**Background**
Refuse bodies that collect household carts from the kerb need an automated arm, so that the driver can work alone from the cab. The arm sits across the chassis between cab and hopper. It reaches out, grips a cart, tips it into the hopper and sets it back. A specialist maker sells it through dealers, who store, service and test-run each arm before fitting it. It therefore comes on its own shop stand. Volume is 600 a year.

**Goals**
- Lift a loaded cart of 283 kg.
- Take carts with the gripper 0.7 to 1.8 m further out than where it stows, within 8° of level and with its middle 500 to 750 mm above the road.
- Raise the gripper 2.0 m and tip the cart at least 115° from upright.
- Hold two-wheeled carts 360 to 730 mm across.
- Complete an ordinary cart, stowed to stowed, within 12 s.
- Last 2 million carts in rain, road salt and grit.
- Hold the load if a hose bursts or the stop button is pressed.

**Constraints**
- Mounting: a flat face 1,067 mm above the road, on two cross members 846 mm apart. Each has four 18 mm holes, 40 by 244 mm apart, through 60 mm of steel.
- The hopper's centre lies 1,180 mm behind the centre of the mounting holes.
- Folded, without the gripper: 550 mm along the truck, 2.3 m across it, 1.5 m above the mounting face.
- Mass with gripper: 950 kg at most.
- Truck supply: oil at 106 L/min and 159 bar, air at 7 bar, 12 V. The controller sits in the truck.
- Stand: footprint within 1.4 m square, with 100 mm clear beneath for a fork truck. It may be anchored to the floor.

The designer's answer:

## What the cart asks of the arm

The cart weighs 283 × 9.81 = 2.78 kN and hangs 1.18 m to one side of the arm. That gives a sideways moment of 3.3 kN m in every pose, so the structure has to be wide as well as strong. The gripper must also travel 1.8 m out and 2.0 m up from a slot 550 mm wide.

## Folding instead of sliding

A single slide needs 1.8 m of travel and about 0.6 m of overlap. That is 2.4 m, and the truck gives 2.3 m. A two-stage slide fits, but its wear pads run in grit and it still needs a separate lift.

I choose two folding links. An H-beam, 1,595 mm between pins, swings from a nose pin 208 mm below the mounting face. A lift arm, 1,677 mm from top pin to wrist, folds back down from its head. Folded, the beam leans at 49°. Upright, its head alone would stand 1,595 − 208 + 82 = 1,469 mm above the mounting face, with no room for the hoses.

## Keeping the gripper level with two cylinders

If the lift cylinder joined the two arms, reaching alone would only swing the wrist on a 344 mm radius about the nose. I pin its foot to the base instead. At rest it acts as a fixed link and turns the lift arm while the beam swings out. Over the full 406 mm reach stroke the wrist goes out 2.10 m and ends only 0.11 m lower.

A top link, steered by the rear link, and an outer link on a 210 mm lever set the gripper's angle. A third cylinder at the wrist could do this, but adds mass and hoses at the far end. With the linkage the gripper stays within 6° of level from 0.57 to 1.86 m out. A full lift raises the wrist 2.24 m and leaves the gripper 132° past level. A cart gripped with the gripper 6° off level still ends about 126° from upright.

## The dead point

The price is a dead point. At full reach the top pin is 1,597 mm from the lift foot, but the closed cylinder and its crank span only 970 + 350 = 1,320 mm. That distance grows by 534 mm over the reach, so avoiding the dead point everywhere takes a crank over (534 + 406)/2 = 470 mm. With a practical 500 mm the arm turns about 72° instead of 84°, too little for the tip.

I keep 350 mm and let the controller limit the lift from two stroke sensors. The whole lift is free up to 200 mm of reach stroke, then less, down to 40 mm at full reach. If the controller fails, two polyurethane buffers meet the arm at 96° of unfolding.

## Force at the cylinders

All three cylinders have an 80 mm bore and a 40 mm rod, so caps, heads, glands and pistons are shared.

- **Lift and reach:** raising and drawing in both pull. The pull is 3,770 mm² × 15.9 MPa = 59.9 kN. I estimate worst demands of 57 kN on the lift and 58 kN on the reach, still to be tested.
- **Reach outward:** it pushes 43 kN. The rod alone, pinned over 1,306 mm, buckles at about 153 kN.
- **Speed:** 106 L/min into 5,027 mm² gives 350 mm/s. The holding valves are rated 90 L/min, and the one on the reach's cap end would see all 106. The controller therefore holds the reach to 298 mm/s both ways, which is 90 L/min over 5,027 mm², and the lift and grab cylinders to 350 mm/s drawing in, which is 79 L/min over 3,770 mm². A full reach stroke then takes 0.2 s longer.
- **Barrels:** reliefs cap the rod-end cushion at 250 bar, which puts about 25 × 42.5/5 = 212 MPa in the 5 mm wall.

The rod eye screws onto a 42CrMo4 stud, so the rod itself has no weld. At its 24 mm relief, 64.8 kN gives 143 MPa.

Counterbalance valves bolt straight to the ports and hold even with a burst hose. The reach has one at each end because its load reverses. The stop button dumps the pilot air, and springs centre the spools.

## Gripping carts of many sizes

One finger passes between a pair, so the jaws can close past parallel on a narrow cart. Two alloy steel gear sectors make them move together. Stretch belts span the curved fingers and wrap the cart; rigid pads would suit one width only.

At 86 bar the grab cylinder pulls 32.4 kN. With the jaws shut its lever is 131 mm, which gives 4.2 kN m. Holding 2.78 kN by friction at 0.5 needs 5.6 kN of squeeze over both jaws, or 2.8 kN m at 0.5 m from the shafts.

The pull bends the crank's post 120 mm above its plate: 3.9 kN m over 70,400 mm³ is 55 MPa at every grip. The post therefore goes through the 40 mm plate, bevelled from both faces for full penetration, and the weld toes are ground. I estimate 4 million grips.

Fingers are solid 50 mm bar at the root. Each is held by two fit bolts 120 mm apart, in jig-reamed holes, so spares fit.

## Structure and pivots

The H-beam's legs are 100 × 50 × 12 mm tube, 244 mm apart. The cart's side moment loads them with ±3.3/0.244 = ±13.5 kN. The buffers set the harder case: an estimated 130 kN at 170 mm from the top pin puts about 19 kN m into the pair, or 170 MPa in bending. The lift arm is a box of 10 mm plate, doubled at the head. The gripper hangs from 100 mm square tube of 8 mm wall.

Greased bronze bushes run on steel pins. The three main pins are 75 mm and hardened. Welded forks vary, so the smaller eyes are shimmed to leave 0.5 to 1 mm of play.

## Making 600 a year

This volume does not carry tooling for large castings. Plate is laser-cut and folded, tube is sawn, and bosses are turned, welded in and finish-bored in line. Load-bearing weldments are S355, painted. That asks for flat blanks, round seats and 3 mm of stock in the bores. The bosses and eyes are shared where loads allow. Some long edges are still raw after cutting and would cut the hands of fitters and dealers, so they are brushed by hand ahead of painting.

Valves, reliefs, sensors, hoses, wrapped bushes, belts and buffers are bought.

## Hoses and leads

Reach and lift hoses loop round the cylinder feet, where the swing barely changes their length. The grab pair climbs the back of the far leg, arches over the head and joins two 18 mm steel pipes on the lift arm. The tightest planned bend is 82 mm, for hose that allows 65. Three leads run in clips to plugs on the base.

## Assembly, stand and service

Weld, bore, brush and paint the links, then press in the bushes. Build the cylinders. Onto the base go the valve, lift cylinder, reach cylinder, rear link and H-beam, then top link and lift arm, gripper and outer link. Hoses, bleeding and sensor teaching come last. The lift cylinder's pin goes in through a hole in the side plate. Every pin but the nose pin has a threaded end for a puller or a cap.

The stand repeats the truck's hole pattern, so the same eight M16 bolts go in from below. It takes six M12 anchors, because it tips when the arm is run on it unanchored.

## Check against the brief

- **283 kg:** to be tested. The margins of 2 to 3 kN are thin, and a full cart will lift slowly. Whether they cover the friction of seals and pins has to be worked out before release; if not, lift and reach need a larger bore.
- **0.7 to 1.8 m out, within 8°:** met, 6° at worst. At full reach, beyond the range, it is about 10°.
- **500 to 750 mm above the road:** met, about 590 to 690 mm at the fingers' middle level, from root to tip. Closer in the fingertips dip to about 400 mm, so the controller raises the cart as it draws in.
- **Raise 2.0 m, tip 115°:** met, 2.24 m and about 126° at the least.
- **Carts 360 to 730 mm:** to be tested at both ends.
- **12 s:** to be tested. The moves add up to about 9.2 s without pauses, and holding the reach to 298 mm/s adds at most 4 × 0.2 = 0.8 s.
- **2 million carts:** to be tested; the crank weld is estimated at twice that. The fatigue life of the other welds, and the wear and rust that rain, salt and grit cause, are still to be worked out.
- **Burst hose and stop button:** provided for by the holding valves; to be tested.
- **Folded size:** met, 491 mm along, about 2,020 mm across and about 1,300 mm high with hoses.
- **950 kg:** 839 kg expected, to be weighed.
- **Mounting and hopper offset:** met, with eight 18 mm holes 40 by 244 mm apart, in two groups 846 mm apart, and the jaws' middle 1,180 mm behind their centre.
- **Truck supply:** met for voltage: the switch takes 10 to 30 V and the stroke sensors 9 to 32 V. Air isn't shown: the valve's maker must confirm that its actuators work at 7 bar. Oil is still to be tested: the holding valves take 90 of the truck's 106 L/min, and stay within that only at the speeds the controller holds. Those limits are set before any test run.
- **Stand:** size met, 1,250 by 1,285 mm. The clearance is met, with 111 mm under the rails and 102.5 mm under a 155 mm long socket on one side. The socket stands a little proud of its rail's top for this: 20 mm lower it would hang to 82.5 mm, 17.5 mm short.
- **600 a year:** the processes chosen suit it, but the hours per arm have yet to be set against the shop's capacity, and the time for brushing the long edges by hand is still to be costed.

The arm relies on its controller to stay clear of the dead point. I chose that for the compact head, with the buffers behind it, but the hazard stays open. A risk assessment must set how reliable this limit has to be, and the buyer has yet to say whether the truck's controller can provide it.

design.py (build123d, millimetres) builds the pieces and their assembly, and ends with product, the parts list, where each made piece names the folder of its shop programs. Its other words: bodies: what moves as one, the first standing still; joins: how the copies of a body hold; joints: a tree, each at 0 in the pose drawn; stops: copies that meet at the end of a range; loops: pins that close a linkage; couples: gears, screws, belts and cables; cables: drawn only; order: each copy with the way it comes from, and how far; show: about six seconds of the product at work; stands: false if it is held, hung or bolted down; mounted: what a wall, door or bench holds; carries: the load of its use; yearly: how many are made in a year; spec: the ratings, loads, sizes and flows of such a product; drives: what moves each axis; tools: tool points with their payload. Part 1 of 5:

FILE: design.py
"""Folding hydraulic side-loader arm of a refuse truck, with its grabber, on a shop stand."""

from collections import defaultdict, namedtuple
from contextlib import contextmanager
from math import acos, asin, atan2, cos, degrees, pi, radians, sin, sqrt, tan

from build123d import *


Boss = namedtuple("Boss", "od bore length mouth", defaults=(1,))  # mouth: the chamfer of its bore
Tube = namedtuple("Tube", "w h wall")
Bar = namedtuple("Bar", "w h r")
Bush = namedtuple("Bush", "bore wall length flange closes", defaults=(0,))  # closes: what its bore loses when it is pressed in
Lobe = namedtuple("Lobe", "centre r")
Groove = namedtuple("Groove", "d start width")
Cyl = namedtuple("Cyl", "stroke closed")
# A drilled hole runs along -z of its place; with a pitch it is tapped, "thread" deep.
Drilled = namedtuple("Drilled", "place d depth pitch thread flat", defaults=(0, 0, False))


def polar(r, angle):
    return Vector(r * cos(radians(angle)), r * sin(radians(angle)))


def heading(a, b):
    return degrees(atan2(b.Y - a.Y, b.X - a.X))


def corner(a, to_a, b, to_b):
    """The third corner of a triangle, right of the line from a to b."""
    side = (b - a).length
    return a + polar(to_a, heading(a, b) - degrees(acos((to_a**2 + side**2 - to_b**2) / (2 * to_a * side))))


def seen_from(origin, angle, point):
    return (point - origin).rotate(Axis.Z, -angle)


def radial(angle, r, z=0):
    """A place at radius r whose z points outward."""
    return Rot(0, 0, angle) * Pos(r, 0, z) * Rot(0, 90, 0)


# ------------------------------------------------------------------ linkage
# Seen from the cab: x toward the street, y up, z toward the cab; the origin is the nose pin.
STROKE, CLOSED = 406, 900
REACH_CYL, LIFT_CYL, GRAB_CYL = Cyl(STROKE, CLOSED), Cyl(STROKE, 970), Cyl(203, CLOSED - 203)
BEAM_LENGTH, BEAM_ANGLE = 1595, 49
REAR_LENGTH, REAR_ANGLE, REAR_LUG = 1430, 46, 1098
OUTER_LENGTH, LIFT_ANGLE = 1330, 48
LIFT_CRANK, WRIST_LEVER = 350, 210
# Degrees that the lift arm unfolds from the H-beam to its buffer (full reach takes 82, and the dead point lies beyond), and folds in
OPEN_STOP, FOLD_IN = 96, 5
# The controller permits the whole lift stroke up to this much reach, and from there evenly less, down to the last at full reach
FREE_REACH, LAST_LIFT = 200, 40
NOSE, REAR_FOOT, REACH_FOOT, LIFT_FOOT = Vector(0, 0), Vector(480, 320), Vector(754, 321), Vector(320, 427)
TOP = polar(BEAM_LENGTH, BEAM_ANGLE)
FRONT, WRIST = Vector(572, 1166), Vector(-288, 188)
REAR_TOP = REAR_FOOT + polar(REAR_LENGTH, REAR_ANGLE)
REACH_EYE = corner(REACH_FOOT, CLOSED, REAR_FOOT, REAR_LUG)
LIFT_EYE = corner(LIFT_FOOT, LIFT_CYL.closed + STROKE, TOP, LIFT_CRANK)
LEVER_EYE = corner(FRONT, OUTER_LENGTH, WRIST, WRIST_LEVER)

# Across the arm: each link runs in a channel with a thrust face and play at both ends.
LEG_Z, CHANNEL, THRUST, PLAY = 122, 94, 2, 0.5
GAP = THRUST + PLAY
INNER_Z, OUTER_Z = LEG_Z - CHANNEL / 2, LEG_Z + CHANNEL / 2
# A welded fork is up to 2 off its width: shims and spacers are picked by thickness to leave 0.5 to 1 of play
SHIM_OD, LARGE_SHIM_OD, SHIM_T, SPACER_T = 60, 70, 2, 5
EYE_LENGTH = CHANNEL - 2 * (GAP + SHIM_T)
WELD_GAP, BREAK = 0.4, 1  # on the diameter of a cut seat; chamfer of turned edges

# Pins and bushes
BIG, SHAFT_D, MID, SMALL = 75, 60, 50, 40
PIN_UNDER, PRESS = 0.08, 0.06  # running clearance, off the pin; a bush's or pressed pin's oversize
# Perforated wrapped bronze bushes to ISO 3547, in H7 seats; each flange is as thick as its wall and takes the thrust
BIG_BUSH, SHAFT_BUSH, MID_BUSH = Bush(BIG, 2.5, 40, 90), Bush(SHAFT_D, 2.5, 60, 75), Bush(MID, 2.5, 30, 65)
SMALL_BUSH, EYE_BUSH = Bush(SMALL, THRUST, 25, 55), Bush(SMALL, 2, 40, 0)
# The top link's two are shorter than stock, and so turned; their bores are over size by what the press closes them
PLATE_BUSH, RING_BUSH = (BIG_BUSH._replace(length=length, closes=PRESS) for length in (17, 29))
BIG_SEAT, SHAFT_SEAT, MID_SEAT, SMALL_SEAT = (bush.bore + 2 * bush.wall for bush in (BIG_BUSH, SHAFT_BUSH, MID_BUSH, SMALL_BUSH))
BIG_GAP, LEG_PLAY = BIG_BUSH.wall + PLAY, 1.5  # two welded legs enter two welded channels at once
BIG_MOUTH, SMALL_MOUTH = (bush.wall + 0.5 for bush in (BIG_BUSH, SMALL_BUSH))  # a seat's chamfer clears the root radius of the flange
CAP_D, CAP_T, GREASE_OFFSET, TOP_NIPPLE = 130, 12, 26, -45
LOCK_WASHERS, LOCK_WASHER_T = {16: (17, 25.4), 20: (21.4, 30.7)}, 3.4  # wedge-locking pairs, DIN 25201
LOCK_AT, SEAT_AT, SEAT_DEPTH = 11, 9, 4  # cross bolt and screw seat from a pin's end
LEG_BOSS = Boss(120, BIG_SEAT, CHANNEL - 2 * (BIG_BUSH.wall + LEG_PLAY), BIG_MOUTH)
FOOT_EYE = Boss(90, MID_SEAT, CHANNEL - 2 * (BIG_GAP + SHIM_T), BIG_MOUTH)
LINK_EYE = Boss(80, SMALL_SEAT, EYE_LENGTH, SMALL_MOUTH)
SHORT_EYE = Boss(80, SMALL_SEAT, 56, SMALL_MOUTH)
ROD_EYE = Boss(76, SMALL_SEAT, 48)
NOSE_BOSS = Boss(110, BIG, 69)
FOOT_BOSS = Boss(90, MID, 42)
LOCK_BOSS = Boss(65, SMALL, 50)
PIN_BOSS = Boss(65, SMALL, 32)
CLIP_GROOVE = Groove(42.5, 26, 1.85)  # DIN 472

# Stand
TILT, STAND, STAND_HIGH, STAND_NEAR = 5.7, 1220, 737, -468
SQUARE, WIDE, SOCKET = Tube(50, 50, 3), Tube(200, 50, 4), Tube(50, 75, 4)
SKID_W, SKID_T, SKID_OVER, FOOT_HIGH = 80, 8, 15, 103
ANCHOR_D, ANCHOR_AT = 14, 81  # for M12 floor anchors: the stand tips without them when the arm is run on it
STAND_GRID = [SQUARE.w / 2, STAND / 2, STAND - SQUARE.w / 2]
LOW_RAIL_TOP = SKID_T + FOOT_HIGH + SQUARE.h
TOP_RAIL, STUB_HIGH, SOCKET_LENGTH, PEG_D, PEG_LENGTH = 1232, 165, 155, 14, 205
SOCKET_AT, PEG_AT = Vector(578, 140), Vector(-243, 125)  # the socket leaves 102.5 beneath for a fork truck
STAND_TAG, STAND_TAG_AT = (60, 16, 2), 575
CROSS_RAIL, SPAN = (STAND - 3 * SQUARE.w) / 2, STAND - 2 * SQUARE.w
PAD_W, PAD_T, BEARERS = 160, 10, [112, 958]
NOSE_ON_STAND = Vector(-387, -198)
MOUNT_PITCH, MOUNT_Z, MOUNT_HOLE, MOUNT_SHIFT = 40, 122, 18, 20
NUT_BAR = (80, 30, 20)  # the chassis bolts go in from below, with the arm left whole
SLEEVE, SMALL_SLEEVE = Boss(25, 17, 50), Boss(14, 9, 50)  # keep bolts from crushing a tube
ROLLER_SLEEVE = Boss(20, 13, 50.5)  # the roller's axle, which its bolt clamps

# Base; all welds are MAG, and fillets where no bevel is drawn
FLOOR_Y, FLOOR_T, FLOOR_W, FLOOR_R = PAD_T - NOSE_ON_STAND.Y, 15, 410, 45
FLOOR_KNEE, FLOOR_TAIL, DROOP, DROOP_LENGTH = 336, 1412, 56, 210
FLOOR_SCREWS, SIDE_SCREWS = [500, 1340], [(100, 90), (380, 280)]  # fixture holes, which the side plates and the doublers cover
SIDE_T, DOUBLER_T, INNER_T, NOSE_R = 15, 12, 25, 66
RIDGE, FALL, SIDE_TAIL = Vector(300, 484), 9.8, 1392
ACCESS_D, TAIL_HOLE_D, TAIL_HOLES = 62, 22, [685, 876, 1066]
LIFT_LOBE, REACH_LOBE = 50, 42
LIFT_SCREW, REACH_SCREW, NOSE_SCREW, FOOT_BOLT = 80, 60, 135, 130  # degrees round their pins
SPACER = Tube(90, 90, 6)
RIB_X, RIB_HIGH, RIB_T = 600, 105, 12
VALVE_AT, VALVE_PLATE, VALVE_PLATE_T, VALVE_RISE = 918, 232, 12, 6
STUD_D, STUD_LENGTH = 8, 40
PLUG_TAB, PLUG_TAB_AT, FLOOR_CLIPS = (44, 44, 6), 1380, [1050, 1250]  # where the truck's harness plugs in
PLUGS = {"switch": 55, "reach": 0, "lift": -55}  # across the floor plate
PLATE_CLIP, PLATE_CLIP_TURN = Vector(400, 322), -24  # the lift sensor's lead, inside the far inner plate
BASE_STUDS, DOUBLER_STUD = [(352, 374), (520, 422), (720, 387), (922, 354)], (242, 176)
FLOOR_TOP = FLOOR_Y + FLOOR_T
FLOOR_CORNER = Vector(FLOOR_KNEE - FLOOR_T * tan(radians(DROOP / 2)), FLOOR_TOP)
FLOOR_LIP = Vector(FLOOR_KNEE, FLOOR_Y) + polar(DROOP_LENGTH, 180 + DROOP) + polar(FLOOR_T, 90 + DROOP)
MOUNT_X = [x - NOSE_ON_STAND.X + MOUNT_SHIFT + s * MOUNT_PITCH / 2 for x in BEARERS for s in (-1, 1)]

# H-beam
LEG = Tube(100, 50, 12)
WEB_T, WEB_R, WEB_FOLD, WEB_MIDDLE = 12, 20, 40, 922
WEB_CREST, WEB_SLOPE, WEB_FLANGE = 18, 62, 30
WEB_REACH = [170, 176, 200, 333, 368, 402]  # half lengths at the crest's middle and at each fold
WEB_HIGH = (2 * WEB_R + WEB_T) * (1 - cos(radians(WEB_FOLD))) + WEB_SLOPE * sin(radians(WEB_FOLD))
STRAP_LENGTH, STRAP_W, STRAP_T = 140, 40, 6
LEG_STUDS = [205, 445, 700]
# A plate between the legs carries two buffers, which meet two pads on the lift arm's crank; its notch and bevel clear the lift cylinder, and its taper the hoses
STOP_AT, STOP_W, STOP_T, STOP_NOTCH, STOP_TAPER, STOP_LAND, STOP_BEVEL = 170, 134, 40, (50, 62), (35, 72), 6, 38
BUFFER, BUFFER_Z, BUFFER_SCREWS, BUFFER_FLOOR, STRIKER_LENGTH, STRIKER_T = (32, 130, 60), 41, (-35, 35), 15, 136, 10
HOSE_CLAMPS, LEG_CLIPS, CLIP_Y = [520, 1300], [220, 780, 1380], -20  # on the far leg
TWIN_CLAMP, TWIN_PITCH, TWIN_COVER, TWIN_PAD_T = (80, 30, 40), 45, 3, 15  # DIN 3015-3, size 4

# Lift arm, along its own length from the wrist
PIVOT, CRANK_EYE = seen_from(WRIST, LIFT_ANGLE, TOP), seen_from(WRIST, LIFT_ANGLE, LIFT_EYE)
BOX_Z, PLATE_T, BACK_Y = 36, 10, 62
KNEE_X, KNEE_R, KNEE_TURN, CHEEK_X, CHEEK_PROUD = 1305, 450, 38, 1190, 6
THROAT, THROAT_R, THROAT_RUN, HUB_R, CRANK_R = Vector(1330, -150), 250, 180, 82, 52
CRANK_NECK = Lobe(Vector(2017, -112), -300)
DRAIN_D, ARM_DRAIN = 6, (190, -57)  # vents and drains the box
ARM_SCREW = (1500, -100)  # this hole under the cheek and the drain take the screws that hold a side down while its edges are broken
FLANGE_START, TOP_SCREW, WRIST_SCREW, ELBOW_TURN = 40, 0, 125, 90
WRIST_HUB = Boss(130, BIG, 2 * INNER_Z)
TOP_HUB = Boss(130, BIG, 2 * INNER_Z - SIDE_T - BIG_GAP)
HUB_BEVEL = 8  # the groove of a weld that is dressed flush
PIPE_D, PIPE_WALL, PIPE_Y, PIPE_Z, PIPE_LENGTH = 18, 2, 103, 22, 1135
BULKHEAD_X, BULKHEAD_T, CLAMP_X, CLAMP_T, CLAMP_BOLT_Z = 273, 8, [836, 1290], 25, 42
CLAMP_W, CLAMP_BAR, CLAMP_GAP = 104, 18, 1
ARM_CLIPS = [(330, -40), (740, -20), (1140, 20)]  # on the far side
EYE_X, EYE_Y, EYE_R, EYE_T = 1125, 165, 42, 12
JUNCTION, JUNCTION_LENGTH, JUNCTION_AT = Tube(100, 100, 5), 200, Vector(-335, 362)
PLUG_AT, PLUG_FLANGE_D, PLUG_FLANGE_T, LID_T, LID_LAP = 85, 100, 6, 2, 28

# Top link, about the top pin
LINK_FRONT, LINK_REAR = FRONT - TOP, REAR_TOP - TOP
RING_OD, RING_T, FRONT_LOBE, FRONT_SCREW, REAR_BOLT = 125, 12, 48, 235, 110
TOP_LOBE, PLATE_NIPPLE = Lobe(Vector(5, -3), 100), -80
TIE_T, TIE_LENGTH, TIE_AT = 8, 660, Vector(460, 35)
DATA_PLATE, DATA_AT, DATA_TURN = (140, 60, 2), Vector(-267, -27), 2
DRIVE_PIN_D, DRIVE_PIN_LENGTH, DRIVE_PIN_IN = 3, 8, 6

# Rear and outer links
REAR_TUBE, OUTER_TUBE = Tube(75, 50, 6), Tube(75, 50, 5)
LUG_EYE, LUG_T, LUG_BOLT = seen_from(REAR_FOOT, REAR_ANGLE, REACH_EYE), 10, 50
JIG_HOLE_D, LUG_JIG_HOLES = 5, [(754, -58), (1013, -85)]  # for hold-down screws, and for the pins that set the two lug plates in line
TAPE_FROM, TAPE_LENGTH, TAPE_W, TAPE_T = 190, 930, 50, 0.4

# Cylinders, along z from the foot pin
BORE, BARREL_OD, HEAD_OD, GLAND_OD, ROD_D = 80, 90, 100, 96, 40  # the head stands proud to carry the gland's thread
EYE_FLAT, CAP_BEVEL, BARREL_LEAD = 35, (4, 6), 1  # the barrel is butt-welded into the cap's bevel
CAP_END, CAP_SPIGOT, CUSHION_D, CUSHION_WAY, CUSHION_FLOOR, CAP_PORT = 195, 10, 36, 38, 132, 143
# The plunger runs in a bronze bush that floats 0.5 each way in the cap and seals on its floor; it goes in after welding, under a spiral ring
CUSHION_BUSH, CUSHION_SEAT, CUSHION_SEAT_AT, CUSHION_LIFT, SPIRAL_RING = Boss(44, CUSHION_D, 20), 45, 169, 0.2, Boss(47.5, 39.5, 1.7)
CUSHION_GROOVE = Groove(SPIRAL_RING.od, CUSHION_SEAT_AT + CUSHION_BUSH.length + CUSHION_LIFT, 1.85)
PISTON_LENGTH, SLEEVE_D, SLEEVE_LENGTH, ROD_SOCKET = 60, 46, 55, 35
ENTRY_GAP, PLUNGER_GAP, SLEEVE_GAP, SOCKET_GAP = 0.25, 0.05, 0.1, 0.03  # plunger and sleeve taper over their whole length, so that the cushions brake evenly
PLUNGER_D, PLUNGER_SHANK, PLUNGER_LENGTH, PLUNGER_NOSE, PLUNGER_THREAD, PLUNGER_FLATS = 24, 27, 50, 10, 36, 27
SHANK_D, SHANK_LENGTH, NECK_R = 46, 80, 6  # the rod eye is one piece with its shank
ROD_THREAD, EYE_THREAD, ROD_PITCH, SHANK_IN, RELIEF_R = 27, 33, 2, 38, 2
COLLAR, COLLAR_FLATS, ROD_SET, JAM_NUT = 10, 36, 6, 16.5  # the stud is drawn tight on its collar; the eye is screwed in or out to set it, and jammed
HEAD_LENGTH, HEAD_SOCKET, HEAD_PORT, GLAND_THREAD, GLAND_PITCH = 122, 8, 53, 85, 2
PORT_UNDERCUT, SEAL_RAMP = Groove(83, 44, 18), 4  # the seals pass the port without touching its edge
GLAND_BODY, GLAND_FLANGE, GLAND_CUSHION, GLAND_CROSS, GLAND_STEP, WIPER_MOUTH = 111, 13, 68, 62, 84, 46
PORT_BOSS, PORT_PITCH, PORT_SINK, PORT_WAY, BYPASS_R = Boss(32, 22, 20), 1.5, 4, 14, 28  # ISO 9974-1 ports, which seal on their faces
NEEDLE_FACE, NEEDLE_SINK, NEEDLE_CAVITY, NEEDLE_SEAT = 18, 2, 19, 4
CHECK_R, CHECK_LENGTH, PISTON_LAND, PISTON_STEP = 30, 12, 26, 1.5  # oil enters the rod end's cushion by two checks; two reliefs cap its pressure
PISTON_GUIDES, PISTON_SEAL, PISTON_MAGNET = [Groove(77, 5, 10), Groove(77, 45, 10)], Groove(68, 30, 8.5), Groove(66, 19, 6)
O_RING_ROOM, BACK_UP_T = 4, 1.4  # all O-rings are 90 Shore A, and the gland's have a back-up ring on the side away from the pressure
GLAND_RINGS, GLAND_GALLERY = [Groove(75.2, start, O_RING_ROOM + BACK_UP_T) for start in (10, 70)], Groove(64, 32, 35)
GLAND_RELIEF, HEAD_RELIEF, PLUNGER_RING = Groove(81, 105, 6), Groove(86, 92, 6), Groove(23.9, 20, 2.7)
ROD_GUIDE, ROD_SEAL, ROD_WIPER = Groove(43, 72, 20), Groove(50, 97, 8), Groove(48, 117, 5)
ROD_SEAL_W, WIPER_HIGH, LIP = 7.3, 8, 0.8  # a free sealing lip stands so far into what it presses on
ROD_TIP, ROD_LEAD, ROD_BREAK = 37, 30, 0.4  # the piston end is chamfered at 30 degrees from under both lips, and the gland goes on over it
ROD_START = PISTON_LENGTH + SLEEVE_LENGTH - ROD_SOCKET
ROD_END = SHANK_LENGTH + JAM_NUT + ROD_SET + COLLAR
HEAD_LEAD = HEAD_LENGTH - GLAND_BODY
# Each cylinder has a holding valve on the rod end's port; the reach, whose load reverses, has a second on the cap's
HOLDING, HOLDING_FRONT, HOLDING_HOSE, HOLDING_PILOT, HOLDING_STEP = (100, 40, 32), 48, 18, -6, 26
CAP_HOLDING, CAP_HOLDING_FRONT, CROSS_PILOTS = (62, 32, HOLDING[2]), 20, (-7, 7)
# Reach and lift each have on the far side a sensor that reads the piston's magnet
SENSOR, SENSOR_FROM, SENSOR_PAD, SENSOR_FOOT, SENSOR_ON_CAP, SENSOR_ON_HEAD = (18, 20, 440), 200, (20, 16, 10), 3, 165, 22
REACH_SENSOR_TURN = -20  # round the barrel, clear of the lift arm's crank when the cart is tipped
CAP_CLIP_AT, CAP_CLIP_TURN = 85, 50  # holds the lift sensor's lead

GRAB_TILT = 14  # nose down when stowed, level in the middle of the reach
LEVER = seen_from(WRIST, GRAB_TILT, LEVER_EYE)
GRAB_BEAM, GRAB_BEAM_AT, GRAB_BEAM_NEAR, GRAB_BEAM_FAR = Tube(100, 100, 8), Vector(-100, -170), 175, -1330
EAR_T, EAR_Z, LEVER_BOLT = 10, SHORT_EYE.length / 2 + GAP + SHIM_T, 120
EAR_WEB_T, EAR_WEB_HIGH, GUSSET_HIGH, BRIDGE_DIP = 8, 215, 70, 45
COVER_STRIP_T, COVER_STRIP_R, HOOD_UPRIGHT, HOOD_LEAN, HOOD_SLOPE, BRIDGE_CAP_W = 6, 6, 70, 45, 100, 60  # bent strips close the plain ears and the bridge
DECK_Z, SHAFT_Y, DECK_T, DECK_R = -1180, 90, 10, 60
HOUSING, JAW_HUB_OD = Boss(90, SHAFT_SEAT, 136, BIG_MOUTH), 100
DECK_X = GRAB_BEAM_AT.X + GRAB_BEAM.w / 2 + HOUSING.od / 2
BEAM_TOP, BEAM_BOTTOM = GRAB_BEAM_AT.Y + GRAB_BEAM.h / 2, GRAB_BEAM_AT.Y - GRAB_BEAM.h / 2
BUMPER_PAD, BUMPER_PAD_LENGTH, PAD_DROP, PAD_CAP_T = Tube(40, 80, 4), 270, 55, 3
BEAM_CLIPS, BEAM_CLIP_Z = [330, 680], BEAM_TOP - 20
MODULE, TEETH, GEAR_T, GEAR_BACKLASH, SECTOR_TEETH = 10, 18, 40, 0.6, 9
# The splines go together one way only: shaft and bores lack the tooth on their x axis, and there the hub has the flat that clocks its plates.
# The gears' teeth stand a quarter pitch off it, and are in time when their two dots face each other
SPLINE_MODULE, SPLINE_TEETH, SPLINE_BACKLASH, SPLINE_PILOT, SPLINE_LEAD, MASTER_W = 2.5, 28, 0.03, 65.5, 3, 6
HUB_FLAT, GEAR_TURN, DOT_AT, DOT_D = 46, 90 / TEETH, 62, 5
# The shaft ends short of the hub, so that the jaw's cap squeezes hub and gear against the collar, at 120 kN, with anti-fretting paste
SHAFT_COLLAR_D, SHAFT_COLLAR_T, SHAFT_NECK_D, SHAFT_NECK, SHAFT_SHORT, JAW_CAP_T = 80, 8, 63, 24, 2, 20
JAW_Z, JAW_SHUT, JAW_NOW, JAW_SWING = -366, -16, 20, 80  # shut, the single finger passes between the pair
JAW_MIDDLE = JAW_SHUT + JAW_SWING / 2
MASTER_AT = -90 - JAW_MIDDLE
GEAR_TOP = GRAB_BEAM_AT.Y - HOUSING.length / 2 - BIG_GAP - SHAFT_COLLAR_T
FINGER, PRONG, FINGER_START, FINGER_HEADING = Bar(50, 50, 3), Tube(50, 50, 4), Vector(7, 70), 52
FINGER_ROOT, FINGER_R, FINGER_TURN, FINGER_END = 162, 500, 98, 150
STEM_TURN, PRONG_FROM, PRONG_Z, FORK_BLOCK = 70, 55, 85, Tube(100, 50, 4)
GUSSET_FROM, GUSSET_TO, GUSSET_OUT = 8, 21, 30  # the gusset inside a finger's root, in degrees of its curve
# Finger and clevis are reamed after welding, in one jig; a shim to each side fills the clevis, and two EN 14399-8 fit bolts clamp it.
# Their shanks are 0.2 under the holes, and end 6 short of the nut, which stands on two washers
CLEVIS, CLEVIS_T, FITTED_D, FITTED_SHANK, FITTED_LENGTH, FITTED_THREAD = FINGER.h + 2 * PLAY, 10, 17, 16.8, 105, 28
FITTED_HEAD, FITTED_NUT, FITTED_WASHER = (27, 10), (27, 13), (17, 30, 4)
TIP_T, TIP_LAP, ROLLER_D, ROLLER_LEAD, BUMPER_AT = 6, 60, 50, 29, Vector(88, 5)
# Each belt goes round a fixed drum at the root and a clamped spool at the tip; the wraps take two thirds of its pull off the grips.
BELT_W, BELT_T, BELT_LAP, BELT_TAIL, GRIP_W, GRIP_T, GRIP_PITCH = 48, 8, 175, 120, 70, 6, 40
DRUM_D, DRUM_WALL, DRUM_AT, POST_HEADING, POST_AT, POST_W, POST_T = 40, 5, Vector(165, 130), 35, 65, 90, 10
SPOOL, ROLLER_LENGTH = Boss(ROLLER_D, 13, FINGER.h - 0.2), CLEVIS - 1
SINGLE_POST, DOUBLE_POST = CLEVIS + 2 * CLEVIS_T + 16, FINGER.h + 2 * PRONG_Z
JAW_TOP, JAW_BOTTOM = (JAW_Z + s * (CLEVIS / 2 + CLEVIS_T) for s in (1, -1))
JAW_HUB = Boss(JAW_HUB_OD, SPLINE_PILOT, GEAR_TOP - GEAR_T - JAW_BOTTOM, SPLINE_LEAD)
NECK_END = GEAR_TOP - JAW_BOTTOM - SHAFT_SHORT
SPLINE_LENGTH, SHAFT_SHOULDER = NECK_END - SHAFT_NECK, NECK_END + SHAFT_COLLAR_T + PLAY / 2
SHAFT_LENGTH = SHAFT_SHOULDER + HOUSING.length + 2 * SHAFT_BUSH.wall + PLAY
GRAB_CRANK, CRANK_T, POST_D, SPARE_AT, SPARE_D = 158, 40, 70, 45, 25  # the crank's post is an oval block, with a second hole further out
CRANK_PIN = polar(GRAB_CRANK, 180 - JAW_MIDDLE)
POST_SEAT, POST_JOURNAL, POST_WASHER_T = 55, ROD_EYE.length + 4 * PLAY, 8
POST_TOP = GRAB_BEAM_AT.Y - POST_JOURNAL / 2
# The post goes through the crank plate, which is bevelled from both faces for a full-penetration weld; its toes are ground
POST_BEVEL, POST_LEDGE, POST_PROUD = 18, 30, 10
POST_BODY = POST_TOP - JAW_TOP + POST_PROUD
SHUT_PIN = Vector(0, SHAFT_Y) + CRANK_PIN.rotate(Axis.Z, JAW_SHUT)
GRAB_FOOT = SHUT_PIN + polar(GRAB_CYL.closed, 84)
GRAB_EYE = Vector(0, SHAFT_Y) + CRANK_PIN.rotate(Axis.Z, JAW_NOW)
GRAB_OUT = (GRAB_EYE - GRAB_FOOT).length - GRAB_CYL.closed
GRAB_LUG_T, GRAB_LUG_R, SHAFT_CAP_D, SHAFT_CAP_T = 15, 42, 90, 10
SWITCH_R, SWITCH_ANGLE, SWITCH_LENGTH, SWITCH_GAP, TARGET_T = 125, 115, 100, 4, 25
SWITCH_AT = Vector(0, -SHAFT_Y) + polar(SWITCH_R, -SWITCH_ANGLE)
COVER_T, COVER_LIP, COVER_FLAP, COVER_NOTCH = 4, 26, 70, 8
COVER_BACK, COVER_FRONT, COVER_END, COVER_NEAR = -70, 40, -232, 185
COVER_SCREWS, HOLDER_SCREWS, HOLDER = [(10, 0), (25, 165), (5, -165)], [(-48, 0), (-48, 168)], (14, 14, 22)
ARC_CENTRE = FINGER_START + polar(FINGER_ROOT, FINGER_HEADING) + polar(FINGER_R, FINGER_HEADING - 90)
TIP_HEADING = FINGER_HEADING - FINGER_TURN
FINGER_TIP = ARC_CENTRE + polar(FINGER_R, TIP_HEADING + 90) + polar(FINGER_END, TIP_HEADING)
ROLLER_AT = FINGER_TIP + polar(ROLLER_LEAD, TIP_HEADING)
ROOT_BOLTS = [FINGER_START + polar(s, FINGER_HEADING) for s in (25, 145)]
TIP_BOLTS = [FINGER_TIP + polar(-45 + s * GRIP_PITCH / 2, TIP_HEADING) for s in (-1, 1)]

# Valve, on its plate: x toward the street, y up
SECTION_W, VALVE_X, VALVE_HIGH, VALVE_PORT_X, SPOOL_Y, RELIEF_Y = 50, 75, 112, 32, 42, 90
VALVE_COVER, VALVE_BOLT_X, VALVE_BOLT_Z, VALVE_BOLT_Y, INLET_PORT = 65, 86, 125, 85, (52, 100)
VALVE_SECTIONS = {"reach": SECTION_W, "grab": 0, "lift": -SECTION_W}
FEED_PIPE, RETURN_PIPE, RETURN_PORT = [60, 20, 75, 68, 90], [40, 90, 25], (-5, 115)  # straights and bends in turn
FEED_R, UNION_D, UNION_STUB, NUT_LENGTH, NUT_THREAD = 40, 26, 9, 18, 11  # ISO 8434-1 unions, series L, 18 mm
BULKHEAD_NUT, BULKHEAD_OUT = 8, 14
HOSE_END, ELBOW_HIGH, ELBOW_REACH, PILOT_END = 52, 24, 72, 36
HOSE_D, WRIST_HOSE_D, PILOT_D, LEAD_D, HOSE_ON_BARREL, TIE_ON_BARREL = 26, 20, 10, 6, Vector(-28, 56), 330
PILOTS_ON_BARREL = [Vector(5, 50.3), Vector(-6, 51)]
HOSE_R = 82  # the tightest bend; the hose is a tight-bend two-wire DN12 for 350 bar, least radius 65, in a sleeve
CLIP_RUNS, CLIP_EYE = [12, (90, 1.5), 1.5, (-150, 4)], Vector(19, 4.5)

HEXAGONS = {5: (8, 3.5), 6: (10, 4), 8: (13, 5.3), 10: (16, 6.4), 12: (18, 7.5), 16: (24, 10), 20: (30, 12.5), 24: (36, 15)}
LOCK_NUTS = {8: (6.8, 9.2), 10: (8.4, 11.4), 12: (10.8, 14.4)}
WASHERS = {6: (6.4, 12, 1.6), 8: (8.4, 16, 1.6), 12: (13, 24, 2.5)}
UP = (Align.CENTER, Align.CENTER, Align.MIN)
DOWN = (Align.CENTER, Align.CENTER, Align.MAX)
OVER = Rot(180, 0, 0)


# ------------------------------------------------------------------ sketches and features
def xy(point):
    return tuple(point)[:2]


def tangent(a, b):
    """The straight from lobe a to lobe b of an outline that runs anticlockwise."""
    side = heading(a.centre, b.centre) - 90 + degrees(asin((a.r - b.r) / (b.centre - a.centre).length))
    return a.centre + polar(a.r, side), b.centre + polar(b.r, side)


def outline(*nodes):
    """A plate's edge, anticlockwise: corners (x, y), rounded corners (x, y, r) and lobes (hollow if r < 0)."""
    lobes = [n if isinstance(n, Lobe) else Lobe(Vector(*xy(n)), 0) for n in nodes]
    sides = [tangent(a, b) for a, b in zip(lobes, lobes[1:] + lobes[:1])]
    with BuildSketch(mode=Mode.PRIVATE) as shape:
        with BuildLine():
            for lobe, before, side in zip(lobes, sides[-1:] + sides, sides):
                if lobe.r:
                    TangentArc(before[1], side[0], tangent=before[1] - before[0])
                Line(*side)
        make_face()
        for node in nodes:
            if type(node) is tuple and len(node) == 3:
                fillet(shape.vertices().sort_by_distance(xy(node))[0], node[2])
    return shape.sketch


def corner_radius(tube):
    return min(1.5 * tube.wall, 16)


def section(tube):
    with BuildSketch(mode=Mode.PRIVATE) as shape:
        RectangleRounded(tube.w, tube.h, corner_radius(tube))
        RectangleRounded(tube.w - 2 * tube.wall, tube.h - 2 * tube.wall, corner_radius(tube) - tube.wall, mode=Mode.SUBTRACT)
    return shape.sketch


def half_section(*points):
    with BuildSketch(Plane.XZ, mode=Mode.PRIVATE) as shape:
        Polygon(*points, align=None)
    return shape.sketch


def hexagon(across, z=0):
    with BuildSketch(Plane.XY.offset(z), mode=Mode.PRIVATE) as shape:
        RegularPolygon(across / 2, 6, major_radius=False)
    return shape.sketch


def band(start, way, runs, thickness):
    """A strip of even thickness left of a path of straights and (angle, inner radius) bends."""
    with BuildSketch(mode=Mode.PRIVATE) as shape:
        with BuildLine():
            here = Vector(*start)
            Line(here, here + polar(thickness, way + 90))
            for run in runs:
                if isinstance(run, tuple):
                    r = run[1] + thickness if run[0] > 0 else -run[1]
                    centre = here + polar(r, way + 90)
                    for side in (r, r - thickness):
                        ThreePointArc(*[centre + polar(side, way - 90 + run[0] * k / 2) for k in range(3)])
                    way += run[0]
                    here = centre + polar(r, way - 90)
                else:
                    for side in (here, here + polar(thickness, way + 90)):
                        Line(side, side + polar(run, way))
                    here += polar(run, way)
            Line(here, here + polar(thickness, way + 90))
        make_face()
    return shape.sketch


def flank_points(module, teeth, thinner, steps, higher=0.0):
    """One involute flank of a 20 degree tooth on the x axis, as (radius, degrees), from the base circle to the tip."""
    pitch = module * teeth / 2
    base, tip = pitch * cos(radians(20)), pitch + module + higher

    def involute(r):
        return tan(acos(base / r)) - acos(base / r)

    half = (pi * module / 2 - thinner) / (2 * pitch) + involute(pitch)
    return [(r, degrees(half - involute(r))) for r in (base + (tip - base) * (k / steps) ** 1.4 for k in range(steps + 1))]


def root_radius(module, teeth):
    return module * (teeth / 2 - 1.25)


def spline_points(flank, first=0):
    tooth = [(r, -a) for r, a in flank] + flank[::-1]
    return [xy(polar(r, a + 360 * k / SPLINE_TEETH)) for k in range(first, SPLINE_TEETH) for r, a in tooth]


SPLINE_ROOT = root_radius(SPLINE_MODULE, SPLINE_TEETH)
SHAFT_FLANK = flank_points(SPLINE_MODULE, SPLINE_TEETH, SPLINE_BACKLASH, 5)
SPLINE_SHAFT = spline_points([(SPLINE_ROOT, SHAFT_FLANK[0][1]), *SHAFT_FLANK])
SPLINE_BORE = spline_points(flank_points(SPLINE_MODULE, SPLINE_TEETH, -SPLINE_BACKLASH, 5, higher=0.3), first=1)


def cut_out(d, *points):
    with Locations(*map(xy, points)):
        Circle(d / 2, mode=Mode.SUBTRACT)


def drill(holes):
    for hole in holes:
        core = hole.d - hole.pitch
        with Locations(hole.place):
            Cylinder(core / 2, hole.depth, align=DOWN, mode=Mode.SUBTRACT)
            if hole.pitch:
                Cylinder(hole.d / 2, hole.thread, align=DOWN, mode=Mode.SUBTRACT)
        if not hole.flat:
            with Locations(hole.place * Pos(0, 0, -hole.depth) * OVER):
                Cone(core / 2, 0, 0.3 * core, align=UP, mode=Mode.SUBTRACT)


def cut_groove(groove, from_d):
    a, b, end = groove.d / 2, from_d / 2, groove.start + groove.width
    revolve(half_section((a, groove.start), (b, groove.start), (b, end), (a, end)), Axis.Z, mode=Mode.SUBTRACT)


def cut_relief(root_d, z):
    """A round-bottomed groove with its middle at z."""
    with BuildSketch(Plane.XZ, mode=Mode.PRIVATE) as groove:
        with Locations((root_d / 2 + 2 * RELIEF_R, z)):
            SlotCenterToCenter(2 * RELIEF_R, 2 * RELIEF_R)
    revolve(groove.sketch, Axis.Z, mode=Mode.SUBTRACT)


def through_wall(boss, angle, z, d, pitch):
    """A tapped hole from a boss's outside into its bore."""
    depth = (boss.od - boss.bore) / 2 + 3 * pitch
    return Drilled(radial(angle, boss.od / 2, z), d, depth + 1, pitch, depth)


def grease_hole(boss, angle=0):
    return [through_wall(boss, angle, boss.length / 2, 10, 1)]


def cross_hole(d, across, z):
    return [Drilled(radial(0, across / 2, z), d, across + 1)]


def screw_seat(d, pin, z):
    return [Drilled(radial(0, pin / 2, z), d + 0.5, SEAT_DEPTH, flat=True)]


def fixture_holes(thickness, *points):
    # For the screws that hold a plate down while it is bored or its edges are broken
    return [Drilled(Pos(*xy(point), thickness), 6.5, thickness + 1) for point in points]


def through_tapped(d, pitch, thickness, *points):
    return [Drilled(Pos(*xy(point), thickness), d, thickness + 2 * pitch + 1, pitch, thickness + 2 * pitch) for point in points]


def bolt_hole(place, d, pitch, thread):
    return [Drilled(place, d, thread + 3 * pitch, pitch, thread)]


def plate(edge, thickness, *cut_outs, holes=()):
    """A flat plate with round cut-outs, each (diameter, centre, centre, ...), and drilled holes."""
    with BuildPart() as part:
        with BuildSketch():
            add(edge)
            for d, *points in cut_outs:
                cut_out(d, *points)
        extrude(amount=thickness)
        drill(holes)
    return part.part


def rectangle(length, width, r=0):
    corners = [(x * length / 2, y * width / 2) for x, y in ((-1, -1), (1, -1), (1, 1), (-1, 1))]
    return outline(*[(*c, r) if r else c for c in corners])


def disc(d, bore=0):
    with BuildSketch(mode=Mode.PRIVATE) as shape:
        Circle(d / 2)
        if bore:
            Circle(bore / 2, mode=Mode.SUBTRACT)
    return shape.sketch


def bevelled(size, bevel):
    """A boss's half outline, from its lower face round the outside to its upper one."""
    r = size.od / 2
    return [(r - BREAK, 0), (r, BREAK), (r, size.length - bevel), (r - bevel, size.length)]


def boss(size, holes=(), flat=None, groove=None, bevel=BREAK):
    with BuildPart() as part:
        revolve(half_section((size.bore / 2, 0), *bevelled(size, bevel), (size.bore / 2, size.length)), Axis.Z)
        chamfer(part.edges().filter_by(GeomType.CIRCLE).group_by(SortBy.RADIUS)[0], size.mouth)
        if flat:
            split(bisect_by=Plane.YZ.offset(flat), keep=Keep.BOTTOM)
        if groove:
            cut_groove(groove, size.bore - 1)
        drill(holes)
    return part.part


def box_tube(tube, length, mitre=0, holes=()):
    with BuildPart() as part:
        extrude(section(tube), length + (tube.w if mitre else 0))
        if mitre:
            split(bisect_by=Plane((0, 0, length), z_dir=(sin(radians(mitre)), 0, cos(radians(mitre)))), keep=Keep.BOTTOM)
        drill(holes)
    return part.part


def round_bar(d, length, wall=0):
    with BuildPart() as part:
        extrude(disc(d, d - 2 * wall if wall else 0), length)
    return part.part


def ring(inside, outside, width):
    return round_bar(outside, width, (outside - inside) / 2)


def cope_depth(tube, eye):
    """How near the pin's centre the tube's outer faces come."""
    return round(sqrt(((eye.od + WELD_GAP) / 2) ** 2 - (tube.w / 2) ** 2)) + 2


def coped_tube(tube, length, first, second):
    """A link's tube along x from pin to pin, its ends milled to the eyes."""
    start, end = cope_depth(tube, first), length - cope_depth(tube, second)
    with BuildPart() as part:
        extrude(Plane.YZ.offset(start) * section(tube), end - start)
        for x, eye in ((0, first), (length, second)):
            with Locations((x, 0)):
                Cylinder((eye.od + WELD_GAP) / 2, 2 * tube.h, mode=Mode.SUBTRACT)
    return part.part


def bent_strip(runs, thickness, width, holes=()):
    with BuildPart() as part:
        extrude(Plane.XZ * band((0, 0), 0, runs, thickness), width / 2, both=True)
        for d, *points in holes:
            with Locations(*map(xy, points)):
                Cylinder(d / 2, thickness, align=UP, mode=Mode.SUBTRACT)
    return part.part


def pin(d, length, holes, lead=BREAK):
    with BuildPart() as part:
        Cylinder((d - PIN_UNDER) / 2, length, align=UP)
        chamfer(part.edges().filter_by(GeomType.CIRCLE), lead)
        drill(holes)
    return part.part


# ------------------------------------------------------------------ stand
def post_length(x):
    return STAND_HIGH - SQUARE.h / cos(radians(TILT)) - x * tan(radians(TILT)) - LOW_RAIL_TOP


MOUNT_PATTERN = [(MOUNT_SHIFT + s * MOUNT_PITCH / 2, -STAND_NEAR - SQUARE.w + z) for s in (-1, 1) for z in (-MOUNT_Z, MOUNT_Z)]
BEARER_HOLES = [Drilled(Pos(x, WIDE.h / 2, z) * Rot(-90, 0, 0), SLEEVE.od, WIDE.h + 1) for x, z in MOUNT_PATTERN]
PAD_HOLES = [Drilled(Pos(x, PAD_T / 2, z) * Rot(-90, 0, 0), MOUNT_HOLE, PAD_T + 1) for x, z in MOUNT_PATTERN]
SKID_LENGTH = STAND + 2 * SKID_OVER
SKID_HOLES = [Drilled(Pos(0, SKID_T / 2, z) * Rot(-90, 0, 0), ANCHOR_D, SKID_T + 1) for z in (ANCHOR_AT, SKID_LENGTH - ANCHOR_AT)]


def flat_bar(width, thickness, length, holes=()):
    with BuildPart() as part:
        Box(width, thickness, length, align=UP)
        drill(holes)
    return part.part


def make_skid():
    return flat_bar(SKID_W, SKID_T, SKID_LENGTH, SKID_HOLES)


def make_stand_foot():
    return box_tube(SQUARE, FOOT_HIGH)


def make_low_rail():
    return box_tube(SQUARE, STAND)


def make_cross_rail():
    return box_tube(SQUARE, CROSS_RAIL)


def make_curb_post():
    return box_tube(SQUARE, post_length(STAND_GRID[0]), TILT)


def make_middle_post():
    return box_tube(SQUARE, post_length(STAND_GRID[1]), TILT)


def make_street_post():
    return box_tube(SQUARE, post_length(STAND_GRID[2]), TILT)


def make_stub_post():
    return box_tube(SQUARE, STUB_HIGH)


def make_top_rail():
    return box_tube(SQUARE, TOP_RAIL)


def make_end_rail():
    return box_tube(SQUARE, SPAN)


def make_bearer():
    return box_tube(WIDE, SPAN, holes=BEARER_HOLES)


def make_bearer_pad():
    return flat_bar(PAD_W, PAD_T, SPAN, PAD_HOLES)


def make_sleeve():
    return ring(SLEEVE.bore, SLEEVE.od, SLEEVE.length)


def make_small_sleeve():
    return ring(SMALL_SLEEVE.bore, SMALL_SLEEVE.od, SMALL_SLEEVE.length)


def make_roller_sleeve():
    return ring(ROLLER_SLEEVE.bore, ROLLER_SLEEVE.od, ROLLER_SLEEVE.length)


def make_stand_socket():
    return box_tube(SOCKET, SOCKET_LENGTH)


def make_stand_peg():
    return round_bar(PEG_D, PEG_LENGTH)


def make_stand_tag():
    return plate(rectangle(*STAND_TAG[:2], 5), STAND_TAG[2])


# ------------------------------------------------------------------ base
FLOOR_SETBACK = FLOOR_R * tan(radians(DROOP / 2))
FLOOR_RUNS = [FLOOR_TAIL - FLOOR_KNEE - FLOOR_SETBACK, (-DROOP, FLOOR_R), DROOP_LENGTH - FLOOR_SETBACK]
FLOOR_HOLES = [(MOUNT_HOLE, *[(FLOOR_TAIL - x, z) for x in MOUNT_X for z in (-MOUNT_Z, MOUNT_Z)])]
FLOOR_FIXTURE = fixture_holes(FLOOR_T, *[(FLOOR_TAIL - x, s * (OUTER_Z + SIDE_T / 2)) for x in FLOOR_SCREWS for s in (-1, 1)])
ON_FLOOR = [xy(FLOOR_LIP), (*xy(FLOOR_CORNER), FLOOR_R + FLOOR_T - 2)]
SIDE_FIXTURE = fixture_holes(SIDE_T, *SIDE_SCREWS)


def make_floor_plate():
    with BuildPart() as part:
        add(bent_strip(FLOOR_RUNS, FLOOR_T, FLOOR_W, FLOOR_HOLES))
        drill(FLOOR_FIXTURE)
    return part.part


def side_plate(*seats):
    edge = outline(Lobe(NOSE, NOSE_R), *ON_FLOOR, (SIDE_TAIL, FLOOR_TOP), (*xy(RIDGE + polar(1094, -FALL)), 25), (*xy(RIDGE), 50))
    tail_holes = [RIDGE + polar(s, -FALL) + Vector(0, -37) for s in TAIL_HOLES]
    return plate(edge, SIDE_T, (NOSE_BOSS.od + WELD_GAP, NOSE), (TAIL_HOLE_D, *tail_holes), *seats, holes=SIDE_FIXTURE)


def make_near_side_plate():
    return side_plate((ACCESS_D, LIFT_FOOT), (FOOT_BOSS.od + WELD_GAP, REAR_FOOT), (PIN_BOSS.od + WELD_GAP, REACH_FOOT))


def make_far_side_plate():
    return side_plate()


def make_doubler():
    edge = outline((0, 0), (60, -30), (197, 55), (320, 238, 70), (REAR_FOOT.X, 238), xy(REAR_FOOT), (186, REAR_FOOT.Y, 120), (-20, 45))
    return plate(edge, DOUBLER_T, (NOSE_BOSS.od + 26, NOSE), (FOOT_BOSS.od + 24, REAR_FOOT))

def set_screw_hole(centre, angle, lobe, thickness):
    return Drilled(Pos(centre) * radial(angle, lobe, thickness / 2), 8, lobe - SMALL / 2 + 5, 1.25, lobe - SMALL / 2 + 3)


INNER_BORES = [(BIG, NOSE), (MID, REAR_FOOT), (SMALL, LIFT_FOOT, REACH_FOOT)]
INNER_FIXTURE = fixture_holes(INNER_T, (200, 130), (650, 275))
INNER_HOLES = [set_screw_hole(LIFT_FOOT, LIFT_SCREW, LIFT_LOBE, INNER_T), set_screw_hole(REACH_FOOT, REACH_SCREW, REACH_LOBE, INNER_T)]


def make_inner_plate():
    edge = outline(Lobe(NOSE, NOSE_R), *ON_FLOOR, (850, FLOOR_TOP), Lobe(REACH_FOOT, REACH_LOBE), (500, 372, 150), Lobe(LIFT_FOOT, LIFT_LOBE))
    return plate(edge, INNER_T, *INNER_BORES, holes=INNER_HOLES + INNER_FIXTURE)


def make_base_rib():
    with BuildPart() as part:
        with BuildSketch():
            Rectangle(2 * (INNER_Z - INNER_T), RIB_HIGH)
            RectangleRounded(72, RIB_HIGH - 30, 15, mode=Mode.SUBTRACT)
        extrude(amount=RIB_T)
    return part.part


def make_nose_spacer():
    return round_bar(SPACER.w, 2 * (INNER_Z - INNER_T), SPACER.wall)


VALVE_BOLTS = [(x, z) for x in (-VALVE_BOLT_X, VALVE_BOLT_X) for z in (-VALVE_BOLT_Z, VALVE_BOLT_Z)]
VALVE_PLATE_HOLES = through_tapped(10, 1.5, VALVE_PLATE_T, *VALVE_BOLTS)
NUT_BAR_HOLES = through_tapped(16, 2, NUT_BAR[2], (-MOUNT_PITCH / 2, 0), (MOUNT_PITCH / 2, 0))
PLUG_TAB_HOLES = through_tapped(16, 1.5, PLUG_TAB[2], (0, PLUG_TAB[1] / 2))


def make_nut_bar():
    return plate(rectangle(*NUT_BAR[:2], 4), NUT_BAR[2], holes=NUT_BAR_HOLES)


def make_plug_tab():
    half, high = PLUG_TAB[0] / 2, PLUG_TAB[1]
    return plate(outline((-half, 0), (half, 0), (half, high, 10), (-half, high, 10)), PLUG_TAB[2], holes=PLUG_TAB_HOLES)


def make_valve_plate():
    return plate(rectangle(VALVE_PLATE, 2 * OUTER_Z), VALVE_PLATE_T, holes=VALVE_PLATE_HOLES)


NOSE_SCREW_Z, FOOT_BOLT_Z = 46, FOOT_BOSS.length - 13
NOSE_BOSS_HOLES = [through_wall(NOSE_BOSS, 0, NOSE_SCREW_Z, 16, 2)]
FOOT_BOSS_HOLES = cross_hole(13, FOOT_BOSS.od, FOOT_BOLT_Z)
LOCK_BOSS_HOLES = cross_hole(11, LOCK_BOSS.od, LOCK_BOSS.length - LOCK_AT)


def make_nose_boss():
    return boss(NOSE_BOSS, NOSE_BOSS_HOLES)


def make_foot_boss():
    return boss(FOOT_BOSS, FOOT_BOSS_HOLES)


def make_lock_boss():
    return boss(LOCK_BOSS, LOCK_BOSS_HOLES)


def make_pin_boss():
    return boss(PIN_BOSS)


def make_tie_stud():
    return round_bar(STUD_D, STUD_LENGTH)


# ------------------------------------------------------------------ H-beam
def make_leg():
    return coped_tube(LEG, BEAM_LENGTH, LEG_BOSS, LEG_BOSS)


def make_leg_boss():
    return boss(LEG_BOSS, grease_hole(LEG_BOSS))


def make_web():
    """The humped plate that ties the legs; its notches clear the lift cylinder's hose and the lift arm's head."""
    middle, crest, *folds = WEB_REACH

    def cut_at(point, lean, half):
        place = Plane((0, point.X, point.Y), x_dir=(1, 0, 0), z_dir=(0, -cos(radians(lean)), -sin(radians(lean))))
        return place * Face.make_rect(2 * half, WEB_T).moved(Pos(0, WEB_T / 2))

    with BuildPart() as part:
        with BuildSketch():
            with BuildLine():
                for s in (-1, 1):
                    ThreePointArc((s * crest, -WEB_CREST), (s * middle, 0), (s * crest, WEB_CREST))
                    Line((-crest, s * WEB_CREST), (crest, s * WEB_CREST))
            make_face()
        extrude(amount=WEB_T)
        here, lean, half, wings = Vector(WEB_CREST, 0), 0, crest, []
        for run, to in zip([-WEB_FOLD, WEB_SLOPE, WEB_FOLD, WEB_FLANGE], folds):
            if len(wings) % 2:
                cuts = [cut_at(here, lean, half), cut_at(here := here + polar(run, lean), lean, to)]
            else:
                r = WEB_R + WEB_T if run > 0 else -WEB_R
                centre = here + polar(r, lean + 90)
                cuts = [cut_at(centre + polar(r, lean - 90 + run * k / 4), lean + run * k / 4, half + (to - half) * k / 4) for k in range(5)]
                lean += run
                here = centre + polar(r, lean - 90)
            wings.append(loft(cuts, ruled=len(cuts) == 2, mode=Mode.PRIVATE))
            half = to
        for wing in wings:
            add(wing)
            add(wing.rotate(Axis.Z, 180))
    return part.part


def make_strap():
    edge = outline((0, -STRAP_W / 2), (40, -STRAP_W / 2), Lobe(Vector(STRAP_LENGTH - 10, 0), 10), (40, STRAP_W / 2), (0, STRAP_W / 2))
    return plate(edge, STRAP_T)


STOP_LENGTH = 2 * LEG_Z - LEG.h
STOP_HOLES = [hole for s in (-1, 1) for y in BUFFER_SCREWS for hole in bolt_hole(Pos(s * BUFFER_Z, y, STOP_T), 8, 1.25, 19)]
STOP_SLOPE = Pos(0, STOP_W / 2, STOP_T - STOP_LAND) * Rot(STOP_BEVEL, 0, 0)


def stop_blank():
    x, y, notch, floor = STOP_LENGTH / 2, STOP_W / 2, STOP_NOTCH[0] / 2, STOP_W / 2 - STOP_NOTCH[1]
    half = [(x, -y), (x, y - STOP_TAPER[1]), (x - STOP_TAPER[0], y), (notch, y), (notch, floor, 12)]
    return plate(outline(*half, *[(-across, *rest) for across, *rest in reversed(half)]), STOP_T)


def make_head_stop():
    with BuildPart() as part:
        add(stop_blank())
        split(bisect_by=Plane(STOP_SLOPE))
        drill(STOP_HOLES)
    return part.part


CLAMP_PAD_HOLES = through_tapped(8, 1.25, TWIN_PAD_T, (0, 0))


def make_clamp_pad():
    return plate(rectangle(*TWIN_CLAMP[:2], 4), TWIN_PAD_T, holes=CLAMP_PAD_HOLES)


# ------------------------------------------------------------------ lift arm
KNEE_CENTRE, BELLY = Vector(KNEE_X, BACK_Y - KNEE_R), Vector(0, -BACK_Y)
HEAD_SEATS = [(TOP_HUB.od + WELD_GAP, PIVOT), (PIN_BOSS.od + WELD_GAP, CRANK_EYE)]
BELLY_ANGLE = heading(BELLY, THROAT)
STOP_EDGE = [Lobe(PIVOT, HUB_R), Lobe(CRANK_EYE, CRANK_R)]
STOP_FACING = heading(*tangent(*STOP_EDGE)) - 90
THROAT_TURN = BELLY_ANGLE - heading(*tangent(Lobe(THROAT, 0), STOP_EDGE[0]))
BACK_RUNS = [KNEE_X - FLANGE_START, (-KNEE_TURN, KNEE_R - PLATE_T), 60]
BELLY_RUNS = [(THROAT - BELLY).length - FLANGE_START - THROAT_R * tan(radians(THROAT_TURN / 2)), (-THROAT_TURN, THROAT_R), THROAT_RUN]
ARM_SIDE_HOLES = [Drilled(Pos(*point, PLATE_T), DRAIN_D, PLATE_T + 1) for point in (ARM_DRAIN, ARM_SCREW)]
HUB_HOLES = {hub: [through_wall(hub, 0, hub.length / 2, 16, 2)] for hub in (WRIST_HUB, TOP_HUB)}


def make_arm_side():
    edge = outline(xy(BELLY), (*xy(THROAT), THROAT_R), *STOP_EDGE, CRANK_NECK, Lobe(KNEE_CENTRE, KNEE_R), (0, BACK_Y))
    return plate(edge, PLATE_T, (WRIST_HUB.od + WELD_GAP, (0, 0)), *HEAD_SEATS, holes=ARM_SIDE_HOLES)


def make_arm_cheek():
    edge = outline((CHEEK_X, -120, 30), (THROAT.X, THROAT.Y + 14, THROAT_R), *STOP_EDGE, CRANK_NECK,
                   Lobe(KNEE_CENTRE + Vector(CHEEK_PROUD, -2 * CHEEK_PROUD), KNEE_R + CHEEK_PROUD), (CHEEK_X, 50, 30))
    return plate(edge, PLATE_T, *HEAD_SEATS)


def make_back_flange():
    return bent_strip(BACK_RUNS, PLATE_T, 2 * BOX_Z)


def make_belly_flange():
    return bent_strip(BELLY_RUNS, PLATE_T, 2 * BOX_Z)


def make_wrist_hub():
    return boss(WRIST_HUB, HUB_HOLES[WRIST_HUB])


def make_top_hub():
    return boss(TOP_HUB, HUB_HOLES[TOP_HUB], bevel=HUB_BEVEL)


def make_striker_pad():
    return plate(rectangle(BUFFER[0], STRIKER_LENGTH, 3), STRIKER_T)


def make_crank_boss():
    return boss(PIN_BOSS, groove=CLIP_GROOVE)


def make_lifting_eye():
    centre = Vector(0, EYE_Y - BACK_Y)
    with BuildPart() as part:
        with BuildSketch():
            add(outline((-48, 0), (48, 0), Lobe(centre, EYE_R)))
            cut_out(52, centre)
            with Locations((0, centre.Y - 35)):
                SlotCenterToCenter(40, 22, rotation=90, mode=Mode.SUBTRACT)
        extrude(amount=EYE_T)
    return part.part


PIPE_SEATS = [(s * PIPE_Z, PIPE_Y - BACK_Y) for s in (-1, 1)]
CLAMP_HIGH = PIPE_Y - BACK_Y - CLAMP_GAP / 2
CLAMP_BASE_HOLES = [h for s in (-1, 0, 1) for h in bolt_hole(Pos(s * CLAMP_BOLT_Z, CLAMP_HIGH, CLAMP_T / 2) * Rot(-90, 0, 0), 8, 1.25, 16)]
CLAMP_BAR_HOLES = [Drilled(Pos(s * CLAMP_BOLT_Z, CLAMP_BAR, CLAMP_T / 2) * Rot(-90, 0, 0), 9, CLAMP_BAR + 1) for s in (-1, 0, 1)]


def make_bulkhead():
    return plate(outline((-55, 0), (55, 0), (55, 76, 15), (-55, 76, 15)), BULKHEAD_T, (UNION_D + 1, *PIPE_SEATS))


def make_clamp_base():
    edge = outline((-CLAMP_W / 2, 0), (CLAMP_W / 2, 0), (CLAMP_W / 2, CLAMP_HIGH), (-CLAMP_W / 2, CLAMP_HIGH))
    return plate(edge, CLAMP_T, (PIPE_D, *PIPE_SEATS), holes=CLAMP_BASE_HOLES)


def make_clamp_bar():
    edge = outline((-CLAMP_W / 2, 0), (CLAMP_W / 2, 0), (CLAMP_W / 2, CLAMP_BAR, 3), (-CLAMP_W / 2, CLAMP_BAR, 3))
    return plate(edge, CLAMP_T, (PIPE_D, *[(x, -CLAMP_GAP / 2) for x, _ in PIPE_SEATS]), holes=CLAMP_BAR_HOLES)


def make_arm_pipe():
    return round_bar(PIPE_D, PIPE_LENGTH, PIPE_WALL)


def junction_hole(angle, z, d, pitch=0, side=0):
    return Drilled(radial(angle, JUNCTION.h / 2, z) * Pos(0, side), d, JUNCTION.wall + 3 * pitch + 1, pitch, JUNCTION.wall + 3 * pitch)


LID_SCREWS, GLANDS_AT, DRAIN_AT = [-25, 25], [22, 55], 188
JUNCTION_HOLES = [junction_hole(90, PLUG_AT, 25), junction_hole(-90, PLUG_AT + 5, 5, 0.8), junction_hole(-90, DRAIN_AT, 6),
                  *[junction_hole(90, 16, 5, 0.8, side) for side in LID_SCREWS], *[junction_hole(-90, z, 16, 1.5) for z in GLANDS_AT]]
PLUG_FLANGE_HOLES = through_tapped(24, 1.5, PLUG_FLANGE_T, (0, 0))
LID_RUNS = [LID_LAP, (-90, LID_T), JUNCTION.h - LID_T]
LID_HOLES = [(5.5, *[(LID_LAP - 16, side) for side in LID_SCREWS])]


def make_junction_box():
    return box_tube(JUNCTION, JUNCTION_LENGTH, holes=JUNCTION_HOLES)


def make_end_plate():
    return plate(rectangle(JUNCTION.w - 4, JUNCTION.h - 4, 10), 6)


def make_plug_flange():
    return plate(disc(PLUG_FLANGE_D), PLUG_FLANGE_T, holes=PLUG_FLANGE_HOLES)


def make_junction_lid():
    return bent_strip(LID_RUNS, LID_T, JUNCTION.w, LID_HOLES)


# ------------------------------------------------------------------ top, rear and outer links
TOP_PLATE_BORES = [(BIG_SEAT, (0, 0)), (SMALL, LINK_FRONT)]
TOP_PLATE_FIXTURE = fixture_holes(SIDE_T, *[DATA_AT + polar(s * 55, DATA_TURN) for s in (-1, 1)])
PLATE_GREASE = Drilled(radial(PLATE_NIPPLE, TOP_LOBE.r + TOP_LOBE.centre.dot(polar(1, PLATE_NIPPLE)), SIDE_T / 2), 10, TOP_LOBE.r - BIG / 2 + 6, 1, 9)
TOP_PLATE_HOLES = [set_screw_hole(LINK_FRONT, FRONT_SCREW, FRONT_LOBE, SIDE_T), PLATE_GREASE]
DATA_CORNERS = [Vector(x * (DATA_PLATE[0] / 2 - DRIVE_PIN_IN), y * (DATA_PLATE[1] / 2 - DRIVE_PIN_IN)) for x in (-1, 1) for y in (-1, 1)]
DATA_HOLES = [Drilled(Pos(*xy(DATA_AT + point.rotate(Axis.Z, DATA_TURN)), SIDE_T), DRIVE_PIN_D, DRIVE_PIN_LENGTH) for point in DATA_CORNERS]
LUG_PLATE_HOLES = [Drilled(Pos(*point, LUG_T), JIG_HOLE_D, LUG_T + 1) for point in LUG_JIG_HOLES]
PLATE_BUSH_HOLES = [Drilled(radial(0, BIG_SEAT / 2 + 1, -SIDE_T / 2), 5, 6)]


def make_top_link_plate():
    edge = outline(Lobe(LINK_FRONT, FRONT_LOBE), TOP_LOBE, Lobe(LINK_REAR, 46))
    return plate(edge, SIDE_T, *TOP_PLATE_BORES, (PIN_BOSS.od + WELD_GAP, LINK_REAR), holes=TOP_PLATE_HOLES + TOP_PLATE_FIXTURE + DATA_HOLES)


def make_top_link_tie():
    return plate(rectangle(TIE_LENGTH, CHANNEL), TIE_T)


def make_top_ring():
    return plate(disc(RING_OD), RING_T, (BIG_SEAT, (0, 0)))
